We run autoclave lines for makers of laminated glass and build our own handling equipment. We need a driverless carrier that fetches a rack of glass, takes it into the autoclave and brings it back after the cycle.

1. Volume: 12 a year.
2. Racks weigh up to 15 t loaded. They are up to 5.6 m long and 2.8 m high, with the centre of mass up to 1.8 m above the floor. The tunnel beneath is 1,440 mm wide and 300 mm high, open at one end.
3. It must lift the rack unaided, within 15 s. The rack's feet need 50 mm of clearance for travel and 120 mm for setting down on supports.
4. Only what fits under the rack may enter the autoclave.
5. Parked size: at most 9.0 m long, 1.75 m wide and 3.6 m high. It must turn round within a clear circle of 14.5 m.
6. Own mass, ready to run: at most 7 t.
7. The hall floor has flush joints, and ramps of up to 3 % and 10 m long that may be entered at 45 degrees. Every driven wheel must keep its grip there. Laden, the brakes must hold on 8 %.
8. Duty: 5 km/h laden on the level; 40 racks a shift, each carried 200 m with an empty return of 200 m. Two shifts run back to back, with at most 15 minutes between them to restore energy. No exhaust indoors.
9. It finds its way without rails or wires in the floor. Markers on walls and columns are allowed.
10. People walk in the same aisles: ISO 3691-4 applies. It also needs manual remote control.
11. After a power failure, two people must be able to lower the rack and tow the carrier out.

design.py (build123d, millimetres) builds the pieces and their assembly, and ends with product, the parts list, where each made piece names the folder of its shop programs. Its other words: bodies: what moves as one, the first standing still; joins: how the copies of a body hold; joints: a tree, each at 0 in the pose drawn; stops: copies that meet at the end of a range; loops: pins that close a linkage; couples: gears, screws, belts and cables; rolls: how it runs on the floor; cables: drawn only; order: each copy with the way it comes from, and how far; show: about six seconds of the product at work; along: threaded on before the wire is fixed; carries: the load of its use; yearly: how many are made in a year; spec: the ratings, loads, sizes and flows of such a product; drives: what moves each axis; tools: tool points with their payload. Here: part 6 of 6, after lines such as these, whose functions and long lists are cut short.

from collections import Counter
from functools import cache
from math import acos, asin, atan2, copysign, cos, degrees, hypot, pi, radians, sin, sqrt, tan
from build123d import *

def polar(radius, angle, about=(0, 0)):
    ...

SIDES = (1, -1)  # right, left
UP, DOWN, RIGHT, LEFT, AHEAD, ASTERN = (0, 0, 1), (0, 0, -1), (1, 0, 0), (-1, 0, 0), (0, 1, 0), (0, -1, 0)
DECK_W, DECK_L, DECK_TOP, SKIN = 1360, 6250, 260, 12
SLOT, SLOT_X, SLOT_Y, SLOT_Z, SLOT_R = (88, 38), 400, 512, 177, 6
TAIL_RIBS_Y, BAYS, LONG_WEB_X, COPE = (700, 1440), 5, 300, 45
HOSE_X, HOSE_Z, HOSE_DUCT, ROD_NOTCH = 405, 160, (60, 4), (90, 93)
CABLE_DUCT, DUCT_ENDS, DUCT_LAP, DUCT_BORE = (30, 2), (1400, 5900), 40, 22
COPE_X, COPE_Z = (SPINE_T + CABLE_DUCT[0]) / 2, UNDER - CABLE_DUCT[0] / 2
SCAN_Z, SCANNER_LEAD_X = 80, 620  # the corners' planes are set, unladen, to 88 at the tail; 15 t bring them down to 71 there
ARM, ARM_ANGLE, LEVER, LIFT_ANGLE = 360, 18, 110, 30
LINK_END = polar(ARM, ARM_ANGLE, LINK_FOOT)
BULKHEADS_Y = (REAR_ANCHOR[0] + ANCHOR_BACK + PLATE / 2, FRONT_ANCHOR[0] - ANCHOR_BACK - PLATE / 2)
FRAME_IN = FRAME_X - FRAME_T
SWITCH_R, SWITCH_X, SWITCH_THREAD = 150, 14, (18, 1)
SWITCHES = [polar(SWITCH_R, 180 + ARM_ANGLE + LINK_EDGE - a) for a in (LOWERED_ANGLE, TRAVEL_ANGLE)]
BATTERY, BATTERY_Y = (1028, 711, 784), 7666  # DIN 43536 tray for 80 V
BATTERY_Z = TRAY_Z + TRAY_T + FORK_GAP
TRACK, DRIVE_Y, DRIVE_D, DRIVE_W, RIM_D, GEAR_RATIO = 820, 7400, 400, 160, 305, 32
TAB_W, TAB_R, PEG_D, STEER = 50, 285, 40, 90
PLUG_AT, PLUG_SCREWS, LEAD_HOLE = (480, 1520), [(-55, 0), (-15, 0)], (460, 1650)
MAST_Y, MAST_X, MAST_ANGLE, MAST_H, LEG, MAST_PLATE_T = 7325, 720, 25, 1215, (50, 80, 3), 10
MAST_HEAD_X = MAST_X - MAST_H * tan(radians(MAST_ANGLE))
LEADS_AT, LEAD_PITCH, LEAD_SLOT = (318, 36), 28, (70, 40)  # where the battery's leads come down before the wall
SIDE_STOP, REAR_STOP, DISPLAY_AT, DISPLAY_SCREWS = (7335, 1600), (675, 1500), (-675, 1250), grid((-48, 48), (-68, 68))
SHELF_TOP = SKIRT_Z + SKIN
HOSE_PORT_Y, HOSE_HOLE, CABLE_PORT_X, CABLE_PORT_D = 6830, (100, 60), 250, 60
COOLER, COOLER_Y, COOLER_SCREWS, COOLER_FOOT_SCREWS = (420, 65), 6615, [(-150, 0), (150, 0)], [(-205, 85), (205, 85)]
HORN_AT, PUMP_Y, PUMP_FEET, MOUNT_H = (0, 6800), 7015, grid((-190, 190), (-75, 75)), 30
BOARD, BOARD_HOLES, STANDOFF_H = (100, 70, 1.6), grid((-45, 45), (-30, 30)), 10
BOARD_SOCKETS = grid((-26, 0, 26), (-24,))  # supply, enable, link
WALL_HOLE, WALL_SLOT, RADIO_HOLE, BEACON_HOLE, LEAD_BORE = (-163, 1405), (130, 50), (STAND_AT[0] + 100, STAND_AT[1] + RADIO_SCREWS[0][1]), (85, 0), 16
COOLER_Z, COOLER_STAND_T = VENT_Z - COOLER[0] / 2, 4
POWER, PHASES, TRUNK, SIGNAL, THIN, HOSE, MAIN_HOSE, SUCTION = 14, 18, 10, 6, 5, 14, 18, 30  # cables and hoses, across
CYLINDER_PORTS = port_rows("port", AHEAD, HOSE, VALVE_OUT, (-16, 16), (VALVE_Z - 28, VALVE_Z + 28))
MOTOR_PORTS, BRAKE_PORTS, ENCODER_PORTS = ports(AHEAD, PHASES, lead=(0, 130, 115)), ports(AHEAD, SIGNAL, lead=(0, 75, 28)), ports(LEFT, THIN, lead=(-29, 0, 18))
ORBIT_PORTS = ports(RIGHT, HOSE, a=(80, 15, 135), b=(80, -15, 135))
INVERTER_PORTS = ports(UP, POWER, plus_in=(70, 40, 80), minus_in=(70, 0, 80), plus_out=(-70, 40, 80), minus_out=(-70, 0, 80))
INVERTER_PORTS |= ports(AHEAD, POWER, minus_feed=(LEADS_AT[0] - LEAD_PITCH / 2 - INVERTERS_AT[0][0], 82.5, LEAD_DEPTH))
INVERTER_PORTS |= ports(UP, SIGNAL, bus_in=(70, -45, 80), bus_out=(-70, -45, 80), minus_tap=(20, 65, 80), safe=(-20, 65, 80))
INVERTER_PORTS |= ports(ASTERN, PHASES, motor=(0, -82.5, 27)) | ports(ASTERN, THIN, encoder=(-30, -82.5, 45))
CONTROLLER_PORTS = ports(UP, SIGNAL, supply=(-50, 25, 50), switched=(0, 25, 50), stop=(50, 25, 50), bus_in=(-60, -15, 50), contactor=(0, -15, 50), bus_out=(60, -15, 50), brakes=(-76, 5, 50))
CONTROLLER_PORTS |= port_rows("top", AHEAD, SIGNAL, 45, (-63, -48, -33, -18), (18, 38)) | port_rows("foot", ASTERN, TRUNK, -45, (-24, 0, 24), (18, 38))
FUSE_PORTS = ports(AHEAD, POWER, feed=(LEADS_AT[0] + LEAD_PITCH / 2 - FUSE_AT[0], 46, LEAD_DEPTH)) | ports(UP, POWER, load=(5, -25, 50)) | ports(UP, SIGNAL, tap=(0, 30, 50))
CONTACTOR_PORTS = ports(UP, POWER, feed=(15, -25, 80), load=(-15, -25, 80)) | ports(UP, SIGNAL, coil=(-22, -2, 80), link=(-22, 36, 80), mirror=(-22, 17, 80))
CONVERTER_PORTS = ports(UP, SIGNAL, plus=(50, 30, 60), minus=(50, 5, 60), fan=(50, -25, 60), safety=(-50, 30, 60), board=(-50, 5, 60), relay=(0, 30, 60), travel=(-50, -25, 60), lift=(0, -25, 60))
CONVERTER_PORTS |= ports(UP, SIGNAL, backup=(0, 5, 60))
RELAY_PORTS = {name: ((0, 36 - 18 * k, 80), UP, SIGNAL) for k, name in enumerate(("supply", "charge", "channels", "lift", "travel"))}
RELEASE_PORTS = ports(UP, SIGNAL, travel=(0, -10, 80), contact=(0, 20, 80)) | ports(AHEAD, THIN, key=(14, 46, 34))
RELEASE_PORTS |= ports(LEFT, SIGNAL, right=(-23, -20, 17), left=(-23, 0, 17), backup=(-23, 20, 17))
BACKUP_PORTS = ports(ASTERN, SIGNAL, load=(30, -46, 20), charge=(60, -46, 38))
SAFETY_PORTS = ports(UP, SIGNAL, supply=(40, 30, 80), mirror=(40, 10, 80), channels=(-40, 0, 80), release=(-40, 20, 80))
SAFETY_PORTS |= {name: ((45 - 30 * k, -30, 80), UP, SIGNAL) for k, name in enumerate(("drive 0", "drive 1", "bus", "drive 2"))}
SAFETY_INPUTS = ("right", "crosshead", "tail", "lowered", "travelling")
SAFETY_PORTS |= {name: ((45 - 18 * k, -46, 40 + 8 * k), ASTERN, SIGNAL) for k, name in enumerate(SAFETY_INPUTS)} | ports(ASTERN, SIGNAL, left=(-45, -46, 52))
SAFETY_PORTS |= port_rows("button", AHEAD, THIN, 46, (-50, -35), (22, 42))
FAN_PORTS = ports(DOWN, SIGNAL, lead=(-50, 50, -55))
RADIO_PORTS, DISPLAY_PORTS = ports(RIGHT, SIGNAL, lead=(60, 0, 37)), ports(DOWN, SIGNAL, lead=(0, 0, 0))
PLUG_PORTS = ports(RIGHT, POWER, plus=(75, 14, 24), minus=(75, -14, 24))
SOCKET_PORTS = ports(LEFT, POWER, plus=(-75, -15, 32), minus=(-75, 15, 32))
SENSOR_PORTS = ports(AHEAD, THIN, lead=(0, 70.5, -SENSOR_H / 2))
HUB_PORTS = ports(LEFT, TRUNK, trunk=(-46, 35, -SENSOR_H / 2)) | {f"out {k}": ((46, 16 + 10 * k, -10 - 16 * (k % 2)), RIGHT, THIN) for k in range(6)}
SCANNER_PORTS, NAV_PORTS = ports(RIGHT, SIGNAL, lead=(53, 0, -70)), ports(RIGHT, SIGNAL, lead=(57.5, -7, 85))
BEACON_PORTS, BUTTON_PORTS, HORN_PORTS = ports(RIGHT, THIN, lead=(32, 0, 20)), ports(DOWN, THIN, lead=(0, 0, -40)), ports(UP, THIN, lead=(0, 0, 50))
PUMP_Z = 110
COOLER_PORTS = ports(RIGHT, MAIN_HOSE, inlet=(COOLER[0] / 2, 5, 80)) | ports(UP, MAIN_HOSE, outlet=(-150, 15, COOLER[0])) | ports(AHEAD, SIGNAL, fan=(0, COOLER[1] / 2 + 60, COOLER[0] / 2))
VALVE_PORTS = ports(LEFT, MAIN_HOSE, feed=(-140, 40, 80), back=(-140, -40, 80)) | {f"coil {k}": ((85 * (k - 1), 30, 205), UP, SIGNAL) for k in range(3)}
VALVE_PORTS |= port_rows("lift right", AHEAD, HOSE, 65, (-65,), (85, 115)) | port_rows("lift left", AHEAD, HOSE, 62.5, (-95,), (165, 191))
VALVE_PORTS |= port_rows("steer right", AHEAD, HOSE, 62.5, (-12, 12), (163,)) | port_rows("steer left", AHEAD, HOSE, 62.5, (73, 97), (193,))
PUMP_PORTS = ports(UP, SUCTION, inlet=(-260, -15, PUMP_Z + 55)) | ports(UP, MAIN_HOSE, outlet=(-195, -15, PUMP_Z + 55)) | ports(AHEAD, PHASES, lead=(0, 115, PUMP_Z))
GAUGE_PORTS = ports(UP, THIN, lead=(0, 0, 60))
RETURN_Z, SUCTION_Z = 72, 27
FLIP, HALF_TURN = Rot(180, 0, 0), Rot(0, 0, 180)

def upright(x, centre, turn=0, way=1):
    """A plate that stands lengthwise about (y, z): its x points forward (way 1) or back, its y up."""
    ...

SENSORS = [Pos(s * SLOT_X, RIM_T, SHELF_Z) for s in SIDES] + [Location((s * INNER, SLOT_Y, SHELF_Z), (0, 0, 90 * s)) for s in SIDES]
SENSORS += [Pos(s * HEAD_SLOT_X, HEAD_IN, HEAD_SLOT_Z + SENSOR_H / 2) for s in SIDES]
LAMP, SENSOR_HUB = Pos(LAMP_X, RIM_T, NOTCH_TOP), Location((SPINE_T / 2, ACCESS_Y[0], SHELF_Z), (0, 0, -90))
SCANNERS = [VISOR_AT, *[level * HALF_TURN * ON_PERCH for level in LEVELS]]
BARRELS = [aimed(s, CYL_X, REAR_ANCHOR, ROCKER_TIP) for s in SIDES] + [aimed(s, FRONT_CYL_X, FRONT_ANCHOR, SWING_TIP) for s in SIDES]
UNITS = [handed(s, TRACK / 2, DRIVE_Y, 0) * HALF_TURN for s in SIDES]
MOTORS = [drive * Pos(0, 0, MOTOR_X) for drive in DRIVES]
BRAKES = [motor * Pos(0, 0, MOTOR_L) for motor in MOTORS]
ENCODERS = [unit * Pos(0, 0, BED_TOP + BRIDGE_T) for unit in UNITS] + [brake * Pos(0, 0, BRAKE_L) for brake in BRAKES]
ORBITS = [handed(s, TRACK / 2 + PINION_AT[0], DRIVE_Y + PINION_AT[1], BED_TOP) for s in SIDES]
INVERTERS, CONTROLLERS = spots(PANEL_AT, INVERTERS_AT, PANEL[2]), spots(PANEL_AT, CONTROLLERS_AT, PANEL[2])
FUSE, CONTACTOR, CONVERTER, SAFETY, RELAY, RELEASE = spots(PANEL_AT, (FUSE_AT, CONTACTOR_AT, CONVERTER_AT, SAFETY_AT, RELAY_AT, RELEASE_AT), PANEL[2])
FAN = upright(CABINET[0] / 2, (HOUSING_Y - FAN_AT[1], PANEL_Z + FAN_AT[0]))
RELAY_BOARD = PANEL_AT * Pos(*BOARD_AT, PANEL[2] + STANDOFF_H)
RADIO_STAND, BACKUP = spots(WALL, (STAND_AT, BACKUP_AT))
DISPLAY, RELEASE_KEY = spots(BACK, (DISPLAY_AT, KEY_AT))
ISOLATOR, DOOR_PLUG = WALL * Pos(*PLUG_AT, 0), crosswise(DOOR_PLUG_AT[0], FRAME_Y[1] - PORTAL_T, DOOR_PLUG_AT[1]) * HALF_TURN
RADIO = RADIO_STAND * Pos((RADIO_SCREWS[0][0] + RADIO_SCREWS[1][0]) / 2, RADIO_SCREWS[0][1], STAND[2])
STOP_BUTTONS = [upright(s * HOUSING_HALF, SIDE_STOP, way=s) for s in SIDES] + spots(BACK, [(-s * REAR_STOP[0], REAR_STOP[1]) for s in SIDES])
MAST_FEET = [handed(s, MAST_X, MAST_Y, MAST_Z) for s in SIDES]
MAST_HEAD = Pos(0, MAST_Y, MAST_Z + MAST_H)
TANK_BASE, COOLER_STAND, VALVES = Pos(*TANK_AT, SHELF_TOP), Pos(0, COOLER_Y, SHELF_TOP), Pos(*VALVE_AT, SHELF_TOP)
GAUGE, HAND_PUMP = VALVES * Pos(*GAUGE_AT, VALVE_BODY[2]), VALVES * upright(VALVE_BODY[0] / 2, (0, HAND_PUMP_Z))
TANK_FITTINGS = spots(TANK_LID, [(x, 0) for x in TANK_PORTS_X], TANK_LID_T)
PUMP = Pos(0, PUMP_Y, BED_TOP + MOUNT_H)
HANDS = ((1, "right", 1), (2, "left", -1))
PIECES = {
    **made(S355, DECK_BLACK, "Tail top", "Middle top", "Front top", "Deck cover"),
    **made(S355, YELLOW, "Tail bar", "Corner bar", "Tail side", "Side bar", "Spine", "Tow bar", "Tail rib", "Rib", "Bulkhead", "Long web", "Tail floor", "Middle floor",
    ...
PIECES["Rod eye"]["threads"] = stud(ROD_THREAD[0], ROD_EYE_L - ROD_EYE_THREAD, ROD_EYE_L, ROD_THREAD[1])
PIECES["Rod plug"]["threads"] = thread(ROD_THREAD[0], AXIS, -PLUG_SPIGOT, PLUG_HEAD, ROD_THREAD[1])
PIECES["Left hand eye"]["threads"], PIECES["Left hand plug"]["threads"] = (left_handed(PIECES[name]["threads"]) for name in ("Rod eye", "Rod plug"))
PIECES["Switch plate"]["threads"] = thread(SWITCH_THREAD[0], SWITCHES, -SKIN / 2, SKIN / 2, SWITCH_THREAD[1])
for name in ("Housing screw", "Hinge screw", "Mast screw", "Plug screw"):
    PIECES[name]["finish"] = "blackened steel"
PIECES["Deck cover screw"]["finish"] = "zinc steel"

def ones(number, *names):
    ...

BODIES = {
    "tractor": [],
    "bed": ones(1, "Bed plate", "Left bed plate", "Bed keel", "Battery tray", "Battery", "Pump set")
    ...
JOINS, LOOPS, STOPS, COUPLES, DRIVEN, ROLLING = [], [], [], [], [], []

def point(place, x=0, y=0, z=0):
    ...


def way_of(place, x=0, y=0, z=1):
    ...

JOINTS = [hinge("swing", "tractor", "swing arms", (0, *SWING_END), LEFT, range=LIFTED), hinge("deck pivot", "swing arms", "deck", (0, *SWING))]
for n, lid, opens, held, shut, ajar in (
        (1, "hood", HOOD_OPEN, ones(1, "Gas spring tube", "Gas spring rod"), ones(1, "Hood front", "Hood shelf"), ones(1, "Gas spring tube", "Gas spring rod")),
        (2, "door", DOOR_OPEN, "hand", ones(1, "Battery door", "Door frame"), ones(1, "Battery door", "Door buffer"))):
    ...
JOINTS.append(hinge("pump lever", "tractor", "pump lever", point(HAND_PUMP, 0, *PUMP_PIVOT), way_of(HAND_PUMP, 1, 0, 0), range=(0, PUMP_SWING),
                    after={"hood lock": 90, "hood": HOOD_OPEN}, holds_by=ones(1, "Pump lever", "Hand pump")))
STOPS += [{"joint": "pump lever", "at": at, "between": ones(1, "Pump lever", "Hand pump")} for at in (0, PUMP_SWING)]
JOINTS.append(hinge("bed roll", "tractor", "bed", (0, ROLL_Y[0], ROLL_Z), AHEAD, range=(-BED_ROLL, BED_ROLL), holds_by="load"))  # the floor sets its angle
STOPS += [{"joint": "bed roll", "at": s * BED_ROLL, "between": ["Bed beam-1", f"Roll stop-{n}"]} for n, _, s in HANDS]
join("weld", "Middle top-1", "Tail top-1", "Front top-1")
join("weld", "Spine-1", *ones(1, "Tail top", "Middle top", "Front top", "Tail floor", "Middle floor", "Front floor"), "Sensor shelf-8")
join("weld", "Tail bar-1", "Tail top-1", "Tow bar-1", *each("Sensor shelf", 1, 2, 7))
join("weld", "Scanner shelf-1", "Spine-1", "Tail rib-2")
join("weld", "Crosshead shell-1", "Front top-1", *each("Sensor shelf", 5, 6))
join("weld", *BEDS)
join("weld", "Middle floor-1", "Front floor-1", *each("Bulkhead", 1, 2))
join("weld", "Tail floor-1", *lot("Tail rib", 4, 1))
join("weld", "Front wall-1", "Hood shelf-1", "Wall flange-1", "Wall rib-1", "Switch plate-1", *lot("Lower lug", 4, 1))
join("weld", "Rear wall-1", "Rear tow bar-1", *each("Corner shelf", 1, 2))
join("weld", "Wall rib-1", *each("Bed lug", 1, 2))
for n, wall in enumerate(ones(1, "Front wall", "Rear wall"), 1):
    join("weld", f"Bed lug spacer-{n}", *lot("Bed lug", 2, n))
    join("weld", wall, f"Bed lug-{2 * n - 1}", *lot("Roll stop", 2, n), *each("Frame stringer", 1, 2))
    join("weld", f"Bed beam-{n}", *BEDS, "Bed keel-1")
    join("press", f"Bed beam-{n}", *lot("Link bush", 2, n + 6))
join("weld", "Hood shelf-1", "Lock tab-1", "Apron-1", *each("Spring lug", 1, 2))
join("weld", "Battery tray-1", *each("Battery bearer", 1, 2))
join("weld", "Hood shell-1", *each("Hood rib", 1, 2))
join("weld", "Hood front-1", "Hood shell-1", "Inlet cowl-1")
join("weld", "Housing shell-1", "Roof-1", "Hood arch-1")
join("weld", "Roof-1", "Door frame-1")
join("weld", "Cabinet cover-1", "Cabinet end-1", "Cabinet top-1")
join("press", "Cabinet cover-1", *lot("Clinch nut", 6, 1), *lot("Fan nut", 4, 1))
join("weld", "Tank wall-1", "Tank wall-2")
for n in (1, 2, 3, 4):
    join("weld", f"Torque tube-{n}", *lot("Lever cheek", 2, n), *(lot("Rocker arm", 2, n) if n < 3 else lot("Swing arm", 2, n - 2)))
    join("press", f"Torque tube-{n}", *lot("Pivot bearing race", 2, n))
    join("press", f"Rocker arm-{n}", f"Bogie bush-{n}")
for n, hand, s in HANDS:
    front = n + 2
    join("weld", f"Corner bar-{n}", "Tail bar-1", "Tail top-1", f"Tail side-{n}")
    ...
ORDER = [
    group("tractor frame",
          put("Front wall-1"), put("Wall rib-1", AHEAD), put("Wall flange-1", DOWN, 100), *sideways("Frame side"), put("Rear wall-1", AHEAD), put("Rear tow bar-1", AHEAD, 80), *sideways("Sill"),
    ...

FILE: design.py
# Cables and hoses
#
# 80 V: battery 350 Ah > its plug inside the door > isolating plug on the front wall (320 A each) > fuse 250 A > contactor > three inverters,
#   on cores of 50 mm2. For a change, only the plug at the door is pulled, and it rides out on the battery.
#   Inverter-1 feeds the right traction motor, Inverter-3 the left and Inverter-2 the pump, each by a cable of 3 x 16 mm2
#   (65 A rated, 150 A peak). Each motor encoder reaches its own inverter. The filter fan carries off their 500 W with 15 K of rise.
#   Pre-charge: the relay board bridges the open contactor with two PTC resistors, 60 ohm together (1.3 A at most), from the converter's
#   fused input. The travel controller closes the contactor once the inverters report 90 % on their 30 mF, after 4.6 s. On a shorted
#   link the PTCs throttle themselves within 5 s, and the safety controller opens its relay if the mirror contact hasn't moved after 8 s.
# 24 V, 25 A: the converter, fed by a 15 A fuse ahead of the contactor > safety controller, safety relay, filter fan, back-up unit
#   and both controllers.
#   Controller-2 (travel): contactor's coil, steering valves and encoders, brakes, navigation scanner, radio, display, beacon, horn, cooler's fan.
#   Controller-1 (lift): lift valve, its pressure sensor, the crosshead's sensors, and the hub for the tail's sensors and lamp.
#   One CAN line runs from the safety controller through both controllers and the three inverters, and feeds their logic.
# Stop: four buttons, four safety scanners and both limit switches reach the safety controller on two channels. The tail's scanner
#   guards the way ahead of the tail; the two at the corners guard the tractor's end and both flanks; the crosshead's looks along the deck.
#   The safety controller sets their zones by the wheels' speeds, which the inverters repeat, and by the steering angles (CANopen Safety).
#   A stop takes torque off each inverter by its own cable, and opens the safety relay, whose four outputs feed the brakes (4.2 A), the
#   contactor's coil with the steering valves (3.1 A), the lift valve (1.3 A) and the pre-charge relay. The brakes are thus broken on the
#   DC side and set in 0.05 s; the coils have varistors or suppressors, and no freewheeling diode. It starts again only if the relay's
#   feedback contact and the contactor's mirror contact have both closed.
#   Full speed needs the travelling switch on: it is off above 111 of lift, and so is one that is cut off, unplugged or backed away.
# Towing: the brakes have no hand release, and nothing that latches. While the key beside the door is held over, the release relay takes
#   both coils off the travel controller and puts them on the back-up unit (4.2 A for 25 minutes); let go, they set. The relay's break
#   contact lies in the stop circuit, so the vehicle cannot drive while it is in, or stuck. With a valve's knob held, the hand pump
#   lowers the deck (250 strokes from the top) or turns a wheel (31 strokes for 90 degrees).
# Neither pole is tied to the frame. A cable's cores are drawn as one
# Oil, 200 bar: tank > pump > valve block > cooler > filter; two hoses to each steering motor, and two along each side to the cylinders.
#   One feeds the front cylinder's rod side and the rear one's piston side, the other the opposite sides; spare ports are plugged.
#   The lift takes 12 l/min. The rear cylinder pushes, the front one pulls, and the rod between them is guided by the ribs' notches.
#   The lift has its own relief valve, which is sealed. The pressure sensor's limit is taught with the test load (110 %) just short of
#   the top of the stroke; over it, the sensor stops the lift, bars travel and sounds the horn. The scanners' zones are set for 21 t,
#   the heaviest rack that the relief valve lets off the floor.

CABLES, BEND = [], 3.3
PLUS, MINUS, GREY, SAFE = "red rubber", "black rubber", "grey rubber", "yellow rubber"
DUCT_Y, UNDER_CABINET, OVER_CABINET, BEHIND_WALL, OVER_BATTERY = 7215, 815, WALL_HOLE[1], 7280, 1675
LIFT, TRAVEL = CONTROLLERS


def cable(d, *way, finish="black rubber"):
    """Its corners, after the name of the body that they move with (the tractor, at first); they are rounded to BEND diameters."""
    body, corners = "tractor", []
    for item in way:
        if isinstance(item, str):
            body = item
        else:
            corners.append((body, Vector(*item)))
    runs = [(b - a).normalized() for (_, a), (_, b) in zip(corners, corners[1:])]
    through = [(*corners[0], runs[0])]
    for (body, corner), before, after in zip(corners[1:], runs, runs[1:]):
        reach = BEND * d * tan(radians(before.get_angle(after)) / 2)
        through += [(body, corner - before * reach, before), (body, corner + after * reach, after)] if reach > 0.5 else [(body, corner, after)]
    through.append((*corners[-1], runs[-1]))
    CABLES.append({"d": d, "finish": finish, "through": [[body, tuple(at), tuple(run)] for body, at, run in through]})


def jack(place, port, far=0):
    """A unit's port, or the point that far out from it."""
    at, way, _ = port
    return point(place, *(Vector(at) + Vector(way) * far))


def rise(at, z):
    return at[0], at[1], z


def jumper(d, start, end, y, finish=GREY):
    """From the front of one unit in the cabinet to the front of another."""
    cable(d, start, (start[0], y, start[2]), (end[0], y, end[2]), end, finish=finish)


def up_into(controller, k, z):
    """From under the cabinet, between two inverters, to a controller's foot."""
    end = jack(controller, CONTROLLER_PORTS[f"foot {k}"])
    return rise(end, z), end


def through_wall(start, k):
    """From a unit's top into the housing, and over the battery as the k-th cable."""
    lane, z = 8 * copysign(1, DUCT_Y - start[1]), OVER_BATTERY + 8 * k
    low, y = OVER_CABINET + lane, BEHIND_WALL + 5 - lane
    return start, rise(start, low), (start[0], y, low), (start[0], y, z), (start[0], BEHIND_WALL + 70, z)


def from_safety(name):
    """From the safety controller's foot along the cabinet's side, and out through its floor."""
    start, below = (jack(SAFETY, SAFETY_PORTS[name], far) for far in (0, 30))
    x = 424 - 9 * SAFETY_INPUTS.index(name) if name in SAFETY_INPUTS else -405
    return start, below, (x, *below[1:]), (x, 7200, 920), (x, 7200, UNDER_CABINET + 15)

# 80 V
for k, pole, finish in ((1, "plus", PLUS), (-1, "minus", MINUS)):
    cell, end = (378 + 63 * k, BATTERY_Y + 138, BATTERY_Z + BATTERY[2] - 10), jack(DOOR_PLUG, PLUG_PORTS[pole])
    cable(POWER, "bed", cell, rise(cell, end[2]), "tractor", (cell[0], *end[1:]), end)
    start, side = (jack(DOOR_PLUG, SOCKET_PORTS[pole], far) for far in (0, 60))
    x, z, out, bow = LEAD_HOLE[0] + LEAD_PITCH / 2 * k, LEAD_HOLE[1], 7130 + 15 * k, jack(ISOLATOR, PLUG_PORTS[pole], 85 - 15 * k)
    cable(POWER, start, side, (side[0], 7740, side[2]), (x, 7540 - 15 * k, z), (x, out, z), (bow[0], out, z), bow, jack(ISOLATOR, PLUG_PORTS[pole]))
    start, end = jack(ISOLATOR, SOCKET_PORTS[pole]), jack(FUSE, FUSE_PORTS["feed"]) if k > 0 else jack(INVERTERS[0], INVERTER_PORTS["minus_feed"])
    cable(POWER, start, rise(end, start[2]), end)
    for a, b in zip(INVERTERS, INVERTERS[1:]):
        jumper(POWER, jack(a, INVERTER_PORTS[f"{pole}_out"]), jack(b, INVERTER_PORTS[f"{pole}_in"]), 7105, finish)
jumper(POWER, jack(FUSE, FUSE_PORTS["load"]), jack(CONTACTOR, CONTACTOR_PORTS["feed"]), 7105, PLUS)
jumper(POWER, jack(CONTACTOR, CONTACTOR_PORTS["load"]), jack(INVERTERS[0], INVERTER_PORTS["plus_in"]), 7090, PLUS)
jumper(SIGNAL, jack(FUSE, FUSE_PORTS["tap"]), jack(CONVERTER, CONVERTER_PORTS["plus"]), 7130, PLUS)
jumper(SIGNAL, jack(INVERTERS[0], INVERTER_PORTS["minus_tap"]), jack(CONVERTER, CONVERTER_PORTS["minus"]), 7120, MINUS)
cable(PHASES, "bed", jack(PUMP, PUMP_PORTS["lead"]), (0, DUCT_Y, point(PUMP, z=PUMP_Z)[2]), "tractor", jack(INVERTERS[1], INVERTER_PORTS["motor"]), finish="orange rubber")

# 24 V and CAN in the cabinet
jumper(SIGNAL, jack(CONVERTER, CONVERTER_PORTS["safety"]), jack(SAFETY, SAFETY_PORTS["supply"]), 7130)
jumper(SIGNAL, jack(CONVERTER, CONVERTER_PORTS["lift"]), jack(LIFT, CONTROLLER_PORTS["supply"]), 7150)
jumper(SIGNAL, jack(CONVERTER, CONVERTER_PORTS["travel"]), jack(TRAVEL, CONTROLLER_PORTS["supply"]), 7145)
jumper(SIGNAL, jack(SAFETY, SAFETY_PORTS["bus"]), jack(TRAVEL, CONTROLLER_PORTS["stop"]), 7130)
jumper(SIGNAL, jack(TRAVEL, CONTROLLER_PORTS["bus_out"]), jack(LIFT, CONTROLLER_PORTS["bus_in"]), 7160)
jumper(SIGNAL, jack(LIFT, CONTROLLER_PORTS["bus_out"]), jack(INVERTERS[0], INVERTER_PORTS["bus_in"]), 7070)
for a, b in zip(INVERTERS, INVERTERS[1:]):
    jumper(SIGNAL, jack(a, INVERTER_PORTS["bus_out"]), jack(b, INVERTER_PORTS["bus_in"]), 7130)
start, end = jack(CONVERTER, CONVERTER_PORTS["fan"]), jack(FAN, FAN_PORTS["lead"])
cable(SIGNAL, start, (start[0], end[1], start[2]), jack(FAN, FAN_PORTS["lead"], 40), end, finish=GREY)

# Pre-charge and stop circuit
BOARD_SUPPLY, BOARD_ENABLE, BOARD_LINK = (point(RELAY_BOARD, *at, BOARD[2]) for at in BOARD_SOCKETS)
jumper(SIGNAL, jack(CONVERTER, CONVERTER_PORTS["board"]), BOARD_SUPPLY, 7110, PLUS)
jumper(SIGNAL, BOARD_LINK, jack(CONTACTOR, CONTACTOR_PORTS["link"]), 7120, PLUS)
jumper(SIGNAL, jack(RELAY, RELAY_PORTS["charge"]), BOARD_ENABLE, 7120)
jumper(SIGNAL, jack(CONVERTER, CONVERTER_PORTS["relay"]), jack(RELAY, RELAY_PORTS["supply"]), 7120)
jumper(SIGNAL, jack(SAFETY, SAFETY_PORTS["channels"]), jack(RELAY, RELAY_PORTS["channels"]), 7130, SAFE)
jumper(SIGNAL, jack(RELAY, RELAY_PORTS["travel"]), jack(TRAVEL, CONTROLLER_PORTS["switched"]), 7130)
jumper(SIGNAL, jack(RELAY, RELAY_PORTS["lift"]), jack(LIFT, CONTROLLER_PORTS["switched"]), 7120)
jumper(SIGNAL, jack(TRAVEL, CONTROLLER_PORTS["contactor"]), jack(CONTACTOR, CONTACTOR_PORTS["coil"]), 7130)
jumper(SIGNAL, jack(CONTACTOR, CONTACTOR_PORTS["mirror"]), jack(SAFETY, SAFETY_PORTS["mirror"]), 7130, SAFE)
for k, inverter in enumerate(INVERTERS):
    jumper(SIGNAL, jack(SAFETY, SAFETY_PORTS[f"drive {k}"]), jack(inverter, INVERTER_PORTS["safe"]), 7110, SAFE)


# Brake release
def beside_release(name, z):
    """From that height under the cabinet, up its left side and into the release relay."""
    end = jack(RELEASE, RELEASE_PORTS[name])
    x = -404 - 12 * ("right", "left", "backup").index(name)
    return (x, end[1], z), (x, *end[1:]), end


jumper(SIGNAL, jack(TRAVEL, CONTROLLER_PORTS["brakes"]), jack(RELEASE, RELEASE_PORTS["travel"]), 7130)
jumper(SIGNAL, jack(RELEASE, RELEASE_PORTS["contact"]), jack(SAFETY, SAFETY_PORTS["release"]), 7100, SAFE)
start, way = jack(BACKUP, BACKUP_PORTS["load"]), beside_release("backup", 820)
cable(SIGNAL, start, rise(start, way[0][2]), *way, finish=GREY)
start, end, x = jack(CONVERTER, CONVERTER_PORTS["backup"]), jack(BACKUP, BACKUP_PORTS["charge"]), way[0][0]
cable(SIGNAL, start, (start[0], 7095, start[2]), (x, 7095, start[2]), (x, end[1], 950), (x, end[1], 828), rise(end, 828), end, finish=GREY)
start, back = jack(RELEASE, RELEASE_PORTS["key"]), jack(RELEASE_KEY, BUTTON_PORTS["lead"], 70)
way = through_wall((-215, start[1], 1205), 8)
cable(THIN, start, rise(start, way[0][2]), *way, (640, 7460, way[-1][2]), (640, 7600, back[2]), back, jack(RELEASE_KEY, BUTTON_PORTS["lead"]), finish=GREY)

# From each wheel: up through the slewing ring and over its encoder, so that a turn either way only slackens them
for n, hand, s in HANDS:
    unit, inverter = UNITS[n - 1], INVERTERS[2 * n - 2]
    motor, encoder = (jack(inverter, INVERTER_PORTS[name]) for name in ("motor", "encoder"))
    for d, place, port, lane, z, y, high, end, finish in (
            (PHASES, MOTORS[n - 1], MOTOR_PORTS["lead"], 0, 695, motor[1], 785, [rise(motor, 785), motor], "orange rubber"),
            (THIN, ENCODERS[n + 1], ENCODER_PORTS["lead"], -30, 670, encoder[1], 805, [rise(encoder, 805), encoder], GREY),
            (SIGNAL, BRAKES[n - 1], BRAKE_PORTS["lead"], 30, 650, 7240, 760, [(-380, 7240, 760)] * (s > 0) + [*beside_release(hand, 870)], GREY)):
        out, x = jack(place, port, 30 if d < PHASES else 70), s * (TRACK / 2 + 140 + lane)
        over = [] if d == PHASES else [(*out[:2], 375), point(unit, 300, lane, 400)]
        cable(d, f"carrier {hand}", jack(place, port), *[out] * (d != SIGNAL), *over, point(unit, 85, lane, 400), point(unit, 85, lane, z),
              "bed", (x, point(unit, 0, -lane)[1], z), "tractor", (x, y, z), (s * 420, y, high), *end, finish=finish)
    out, (below, end) = jack(ENCODERS[n - 1], ENCODER_PORTS["lead"], 80), up_into(TRAVEL, 7 - 2 * n, 835 + 3 * s)
    cable(THIN, "bed", jack(ENCODERS[n - 1], ENCODER_PORTS["lead"]), out, (out[0], 7165, 620), "tractor", (out[0], 7165, 790), (s * 420, 7165, 790), (s * 340, 7165, below[2]),
          (below[0], 7165, below[2]), below, end, finish=GREY)

# Under the hood
for k in (1, 2):
    start, coil = jack(TRAVEL, CONTROLLER_PORTS[f"top {2 * k + 1}"]), jack(VALVES, VALVE_PORTS[f"coil {k}"])
    cable(SIGNAL, start, rise(start, 1410 - 10 * k), rise(coil, 1410 - 10 * k), coil, finish=GREY)
coil = jack(VALVES, VALVE_PORTS["coil 0"])
cable(SIGNAL, *reversed(up_into(LIFT, 5, 830)), (180, 7020, 830), (180, 7020, 980), rise(coil, 980), coil, finish=GREY)
end = jack(GAUGE, GAUGE_PORTS["lead"])
cable(THIN, *reversed(up_into(LIFT, 1, 842)), (150, 7030, 842), (150, 7030, 1010), rise(end, 1010), end, finish=GREY)
start, fan = jack(TRAVEL, CONTROLLER_PORTS["top 1"]), Pos(0, COOLER_Y, COOLER_Z)
cable(SIGNAL, start, rise(start, 1415), rise(jack(fan, COOLER_PORTS["fan"], 70), 1415), jack(fan, COOLER_PORTS["fan"], 70), jack(fan, COOLER_PORTS["fan"]), finish=GREY)
start = jack(Pos(*HORN_AT, SHELF_TOP), HORN_PORTS["lead"])
cable(THIN, start, rise(start, 805), *up_into(TRAVEL, 1, 805), finish=GREY)

# In the housing and up the mast
for k, button in enumerate(STOP_BUTTONS):
    way, back = through_wall(jack(SAFETY, SAFETY_PORTS[f"button {k}"]), k), jack(button, BUTTON_PORTS["lead"], 70)
    cable(THIN, *way, (0.85 * back[0], *way[-1][1:]), back, jack(button, BUTTON_PORTS["lead"]), finish=SAFE)
way = through_wall(jack(TRAVEL, CONTROLLER_PORTS["top 4"]), 4)
cable(SIGNAL, *way, (600, 7450, way[-1][2]), (600, 7600, DISPLAY_AT[1]), jack(DISPLAY, DISPLAY_PORTS["lead"], 100), jack(DISPLAY, DISPLAY_PORTS["lead"]), finish=GREY)
way, end = through_wall(jack(TRAVEL, CONTROLLER_PORTS["top 0"]), 5), jack(RADIO, RADIO_PORTS["lead"])
y = BEHIND_WALL + 55
cable(SIGNAL, *way[:-1], (way[-1][0], y, way[-1][2]), (RADIO_HOLE[0], y, RADIO_HOLE[1]), (RADIO_HOLE[0], end[1], RADIO_HOLE[1]), end)
for d, start, k, lane, top in (
        (SIGNAL, jack(TRAVEL, CONTROLLER_PORTS["top 2"]), 7, -7, [point(MAST_HEAD, MAST_HEAD_X, -7, 95), jack(MAST_HEAD * Pos(0, 0, MAST_PLATE_T), NAV_PORTS["lead"])]),
        (THIN, jack(TRAVEL, CONTROLLER_PORTS["top 6"]), 6, 7, [point(MAST_HEAD, MAST_HEAD_X, 7, 40), point(MAST_HEAD, *BEACON_HOLE, 40), point(MAST_HEAD, *BEACON_HOLE, -20),
                                                              jack(MAST_HEAD * FLIP, BEACON_PORTS["lead"])])):
    way, foot = through_wall(start, k), point(MAST_FEET[0], 0, lane)
    cable(d, *way, rise(foot, way[-1][2]), foot, point(MAST_HEAD, MAST_HEAD_X, lane), *top)

# To the corners' scanners: under the stringers, and down the frame's sides, clear of the bed
for n, hand, s in HANDS:
    way, (out, end) = from_safety(hand), (jack(SCANNERS[n + 1], SCANNER_PORTS["lead"], far) for far in (130, 0))
    x, side, y = s * SCANNER_LEAD_X, s * (FRAME_IN - SIGNAL), DRIVE_Y + 500
    cable(SIGNAL, *way, (x, *way[-1][1:]), (x, way[-1][1], 620), (side, way[-1][1], 620), (side, y, 620), (side, y, 400), rise(out, 230), out, end, finish=SAFE)


# To the deck: through the shelf, and under the swing arms in a loop that slackens as the deck rises
def shelf_lane(k):
    """Six cables lie round the tail scanner's."""
    return polar(17 * (k != 5), 60 * min(k, 5), (CABLE_PORT_X, HOSE_PORT_Y))


def to_shelf(name):
    way = from_safety(name)
    return *way, (way[-1][0], 7100, way[-1][2])


def to_deck(k, s, x, z):
    """The k-th cable through the shelf; it comes down on the side s."""
    lane = shelf_lane(k)
    down = (lane[0] + (s - 1) * CABLE_PORT_X, lane[1])
    across = [(*lane, 610), (*down, 610)] if s < 0 else [(*lane, 600)]
    return (*lane, UNDER_CABINET - 32 + 7 * k), *across, "deck", (*down, 140 + HOSE_PORT_Y - lane[1]), (s * x, 6560, z)


for k, switch in enumerate(SWITCHES):
    end, y, z = point(upright(SWITCH_X, LINK_END), *switch, -20), 6860 - 10 * k, UNDER_CABINET - 18 + 7 * k
    cable(THIN, *to_shelf(SAFETY_INPUTS[k + 3]), (*shelf_lane(k + 2), z), (*shelf_lane(k + 2), 640 - 12 * k), (-25, y, 640 - 12 * k), (-25, y, end[2]), (-25, *end[1:]), end, finish=SAFE)
for k, lane, s in ((2, 1, 1), (3, 4, -1)):
    sensor, way = SENSORS[2 + k], to_deck(lane, s, 152, 192)
    out = jack(sensor, SENSOR_PORTS["lead"], 30)
    cable(THIN, *reversed(up_into(LIFT, k, way[0][2])), *way, (s * 152, out[1], 192), (s * 152, *out[1:]), out, jack(sensor, SENSOR_PORTS["lead"]), finish=GREY)
end = jack(SCANNERS[0], SCANNER_PORTS["lead"])
cable(SIGNAL, *to_shelf("crosshead"), *to_deck(0, 1, 142, 210), (142, end[1], 210), (142, *end[1:]), end, finish=SAFE)
out, end = (jack(SCANNERS[1], SCANNER_PORTS["lead"], far) for far in (70, 0))
cable(SIGNAL, *to_shelf("tail"), *to_deck(5, -1, 128, 225), (-128, 6200, 225), (-COPE_X, 6000, COPE_Z), (-COPE_X, TAIL_RIBS_Y[0] - 2 * DUCT_LAP, COPE_Z), rise(out, 215), out, end, finish=SAFE)
way = to_deck(6, 1, 128, 225)
cable(TRUNK, *reversed(up_into(LIFT, 4, way[0][2])), *way, (128, 6200, 225), (COPE_X, 6000, COPE_Z), (COPE_X, DUCT_ENDS[0] - DUCT_LAP, COPE_Z),
      jack(SENSOR_HUB, HUB_PORTS["trunk"], 80), jack(SENSOR_HUB, HUB_PORTS["trunk"]), finish=GREY)
for k, unit in enumerate((SENSORS[3], SENSORS[1], LAMP, SENSORS[0], SENSORS[2])):
    port, (x, z) = HUB_PORTS[f"out {k}"], polar(7.5, 162 - 72 * k, (COPE_X, COPE_Z))
    cable(THIN, "deck", jack(SENSOR_HUB, port), jack(SENSOR_HUB, port, 60), (x, TAIL_RIBS_Y[0] + 2 * DUCT_LAP, z), (x, TAIL_RIBS_Y[0] - 2 * DUCT_LAP, z), (x, 410 + 20 * k, SLOT_Z + 2 * (z - COPE_Z)),
          jack(unit, SENSOR_PORTS["lead"], 100), jack(unit, SENSOR_PORTS["lead"]), finish=GREY)

# Hoses
start, end = point(TANK_FITTINGS[2], 0, 25, SUCTION_Z), jack(PUMP, PUMP_PORTS["inlet"])
cable(SUCTION, start, rise(end, start[2]), "bed", end)
start, out = jack(PUMP, PUMP_PORTS["outlet"]), jack(VALVES, VALVE_PORTS["feed"], 70)
cable(MAIN_HOSE, "bed", start, "tractor", rise(start, 940), (out[0], start[1], 940), rise(out, 940), out, jack(VALVES, VALVE_PORTS["feed"]))
cable(MAIN_HOSE, jack(VALVES, VALVE_PORTS["back"]), jack(VALVES, VALVE_PORTS["back"], 60), jack(fan, COOLER_PORTS["inlet"], 60), jack(fan, COOLER_PORTS["inlet"]))
start, end = jack(fan, COOLER_PORTS["outlet"]), point(TANK_FITTINGS[1], 45, 0, RETURN_Z)
cable(MAIN_HOSE, start, rise(start, end[2]), end)
for n, hand, s in HANDS:
    for k, way in enumerate(SIDES):
        start, port = jack(VALVES, VALVE_PORTS[f"steer {hand} {k}"]), ORBIT_PORTS["ba"[k] if s > 0 else "ab"[k]]
        end, x = jack(ORBITS[n - 1], port), start[0] if s > 0 else -470 - 12 * way
        across = [(start[0], 6900 - 12 * way, start[2]), (x, 6900 - 12 * way, start[2])] if s < 0 else []
        cable(HOSE, start, *across, (x, end[1], start[2]), "bed", (x, *end[1:]), end)
        x, y, z = s * HOSE_X, HOSE_PORT_Y - 14 * way, HOSE_Z + 16 * way
        upper = [2 * (way_of(barrel, 1, 0, 0)[2] * way > 0) for barrel in BARRELS]
        inlet, outlet, last = (jack(BARRELS[b], CYLINDER_PORTS[f"port {upper[b] + far}"]) for b, far in ((n + 1, 1), (n + 1, 0), (n - 1, 0)))
        start = jack(VALVES, VALVE_PORTS[f"lift {hand} {k}"])
        across = [(start[0], y, start[2])] if s < 0 else []
        cable(HOSE, start, *across, (x, y, start[2]), (x, y, 600), "deck", (x, y, z), (x, 6400, z), (x, *inlet[1:]), f"front barrel {hand}", inlet)
        cable(HOSE, f"front barrel {hand}", outlet, "deck", (x, *outlet[1:]), (x, BULKHEADS_Y[1] + 60, z), (x, BULKHEADS_Y[0] - 60, z), (x, *last[1:]), f"rear barrel {hand}", last)

RAISED = {"swing": LIFT_ANGLE, "bogie right": LIFT_ANGLE, "bogie left": LIFT_ANGLE}
PAYLOAD = 15000

product = {
    "name": "Laminated glass transport AGV",
    "yearly": 12,
    "pieces": PIECES,
    "bodies": BODIES,
    "joins": JOINS,
    "joints": JOINTS,
    "loops": LOOPS,
    "stops": STOPS,
    "couples": COUPLES,
    "drives": DRIVEN,
    "rolls": {"along": AHEAD, "wheels": ROLLING},
    "tools": [{"on": "Middle top-1", "at": (0, DECK_L / 2, DECK_TOP), "payload_kg": PAYLOAD}],
    "carries": [{"on": ones(1, "Tail top", "Middle top", "Front top"), "newtons": round(9.81 * PAYLOAD)}],
    "cables": CABLES,
    "order": ORDER,
    "show": [
        {"move": {"roll": -1200}, "seconds": 1.4},
        {"move": RAISED, "seconds": 1.4},
        {"move": {"roll": 0}, "seconds": 1.4},
        {"move": {"steering right": STEER, "steering left": STEER}, "seconds": 0.8},
        {"move": {"steering right": 0, "steering left": 0}, "seconds": 0.8},
        {"move": dict.fromkeys(RAISED, 0), "seconds": 1.2},
    ],
    "spec": {
        "grams": 7000000,
        "size": [8150, 1570, 3250],  # over the door's buffer and the stop buttons
        "volts": 80,
        "flows": [{"of": "hydraulic oil", "bar": 0, "in": point(TANK_FITTINGS[1], 40, 0, RETURN_Z), "out": point(TANK_FITTINGS[2], 0, 20, SUCTION_Z), "bore": 10}],
    },
}
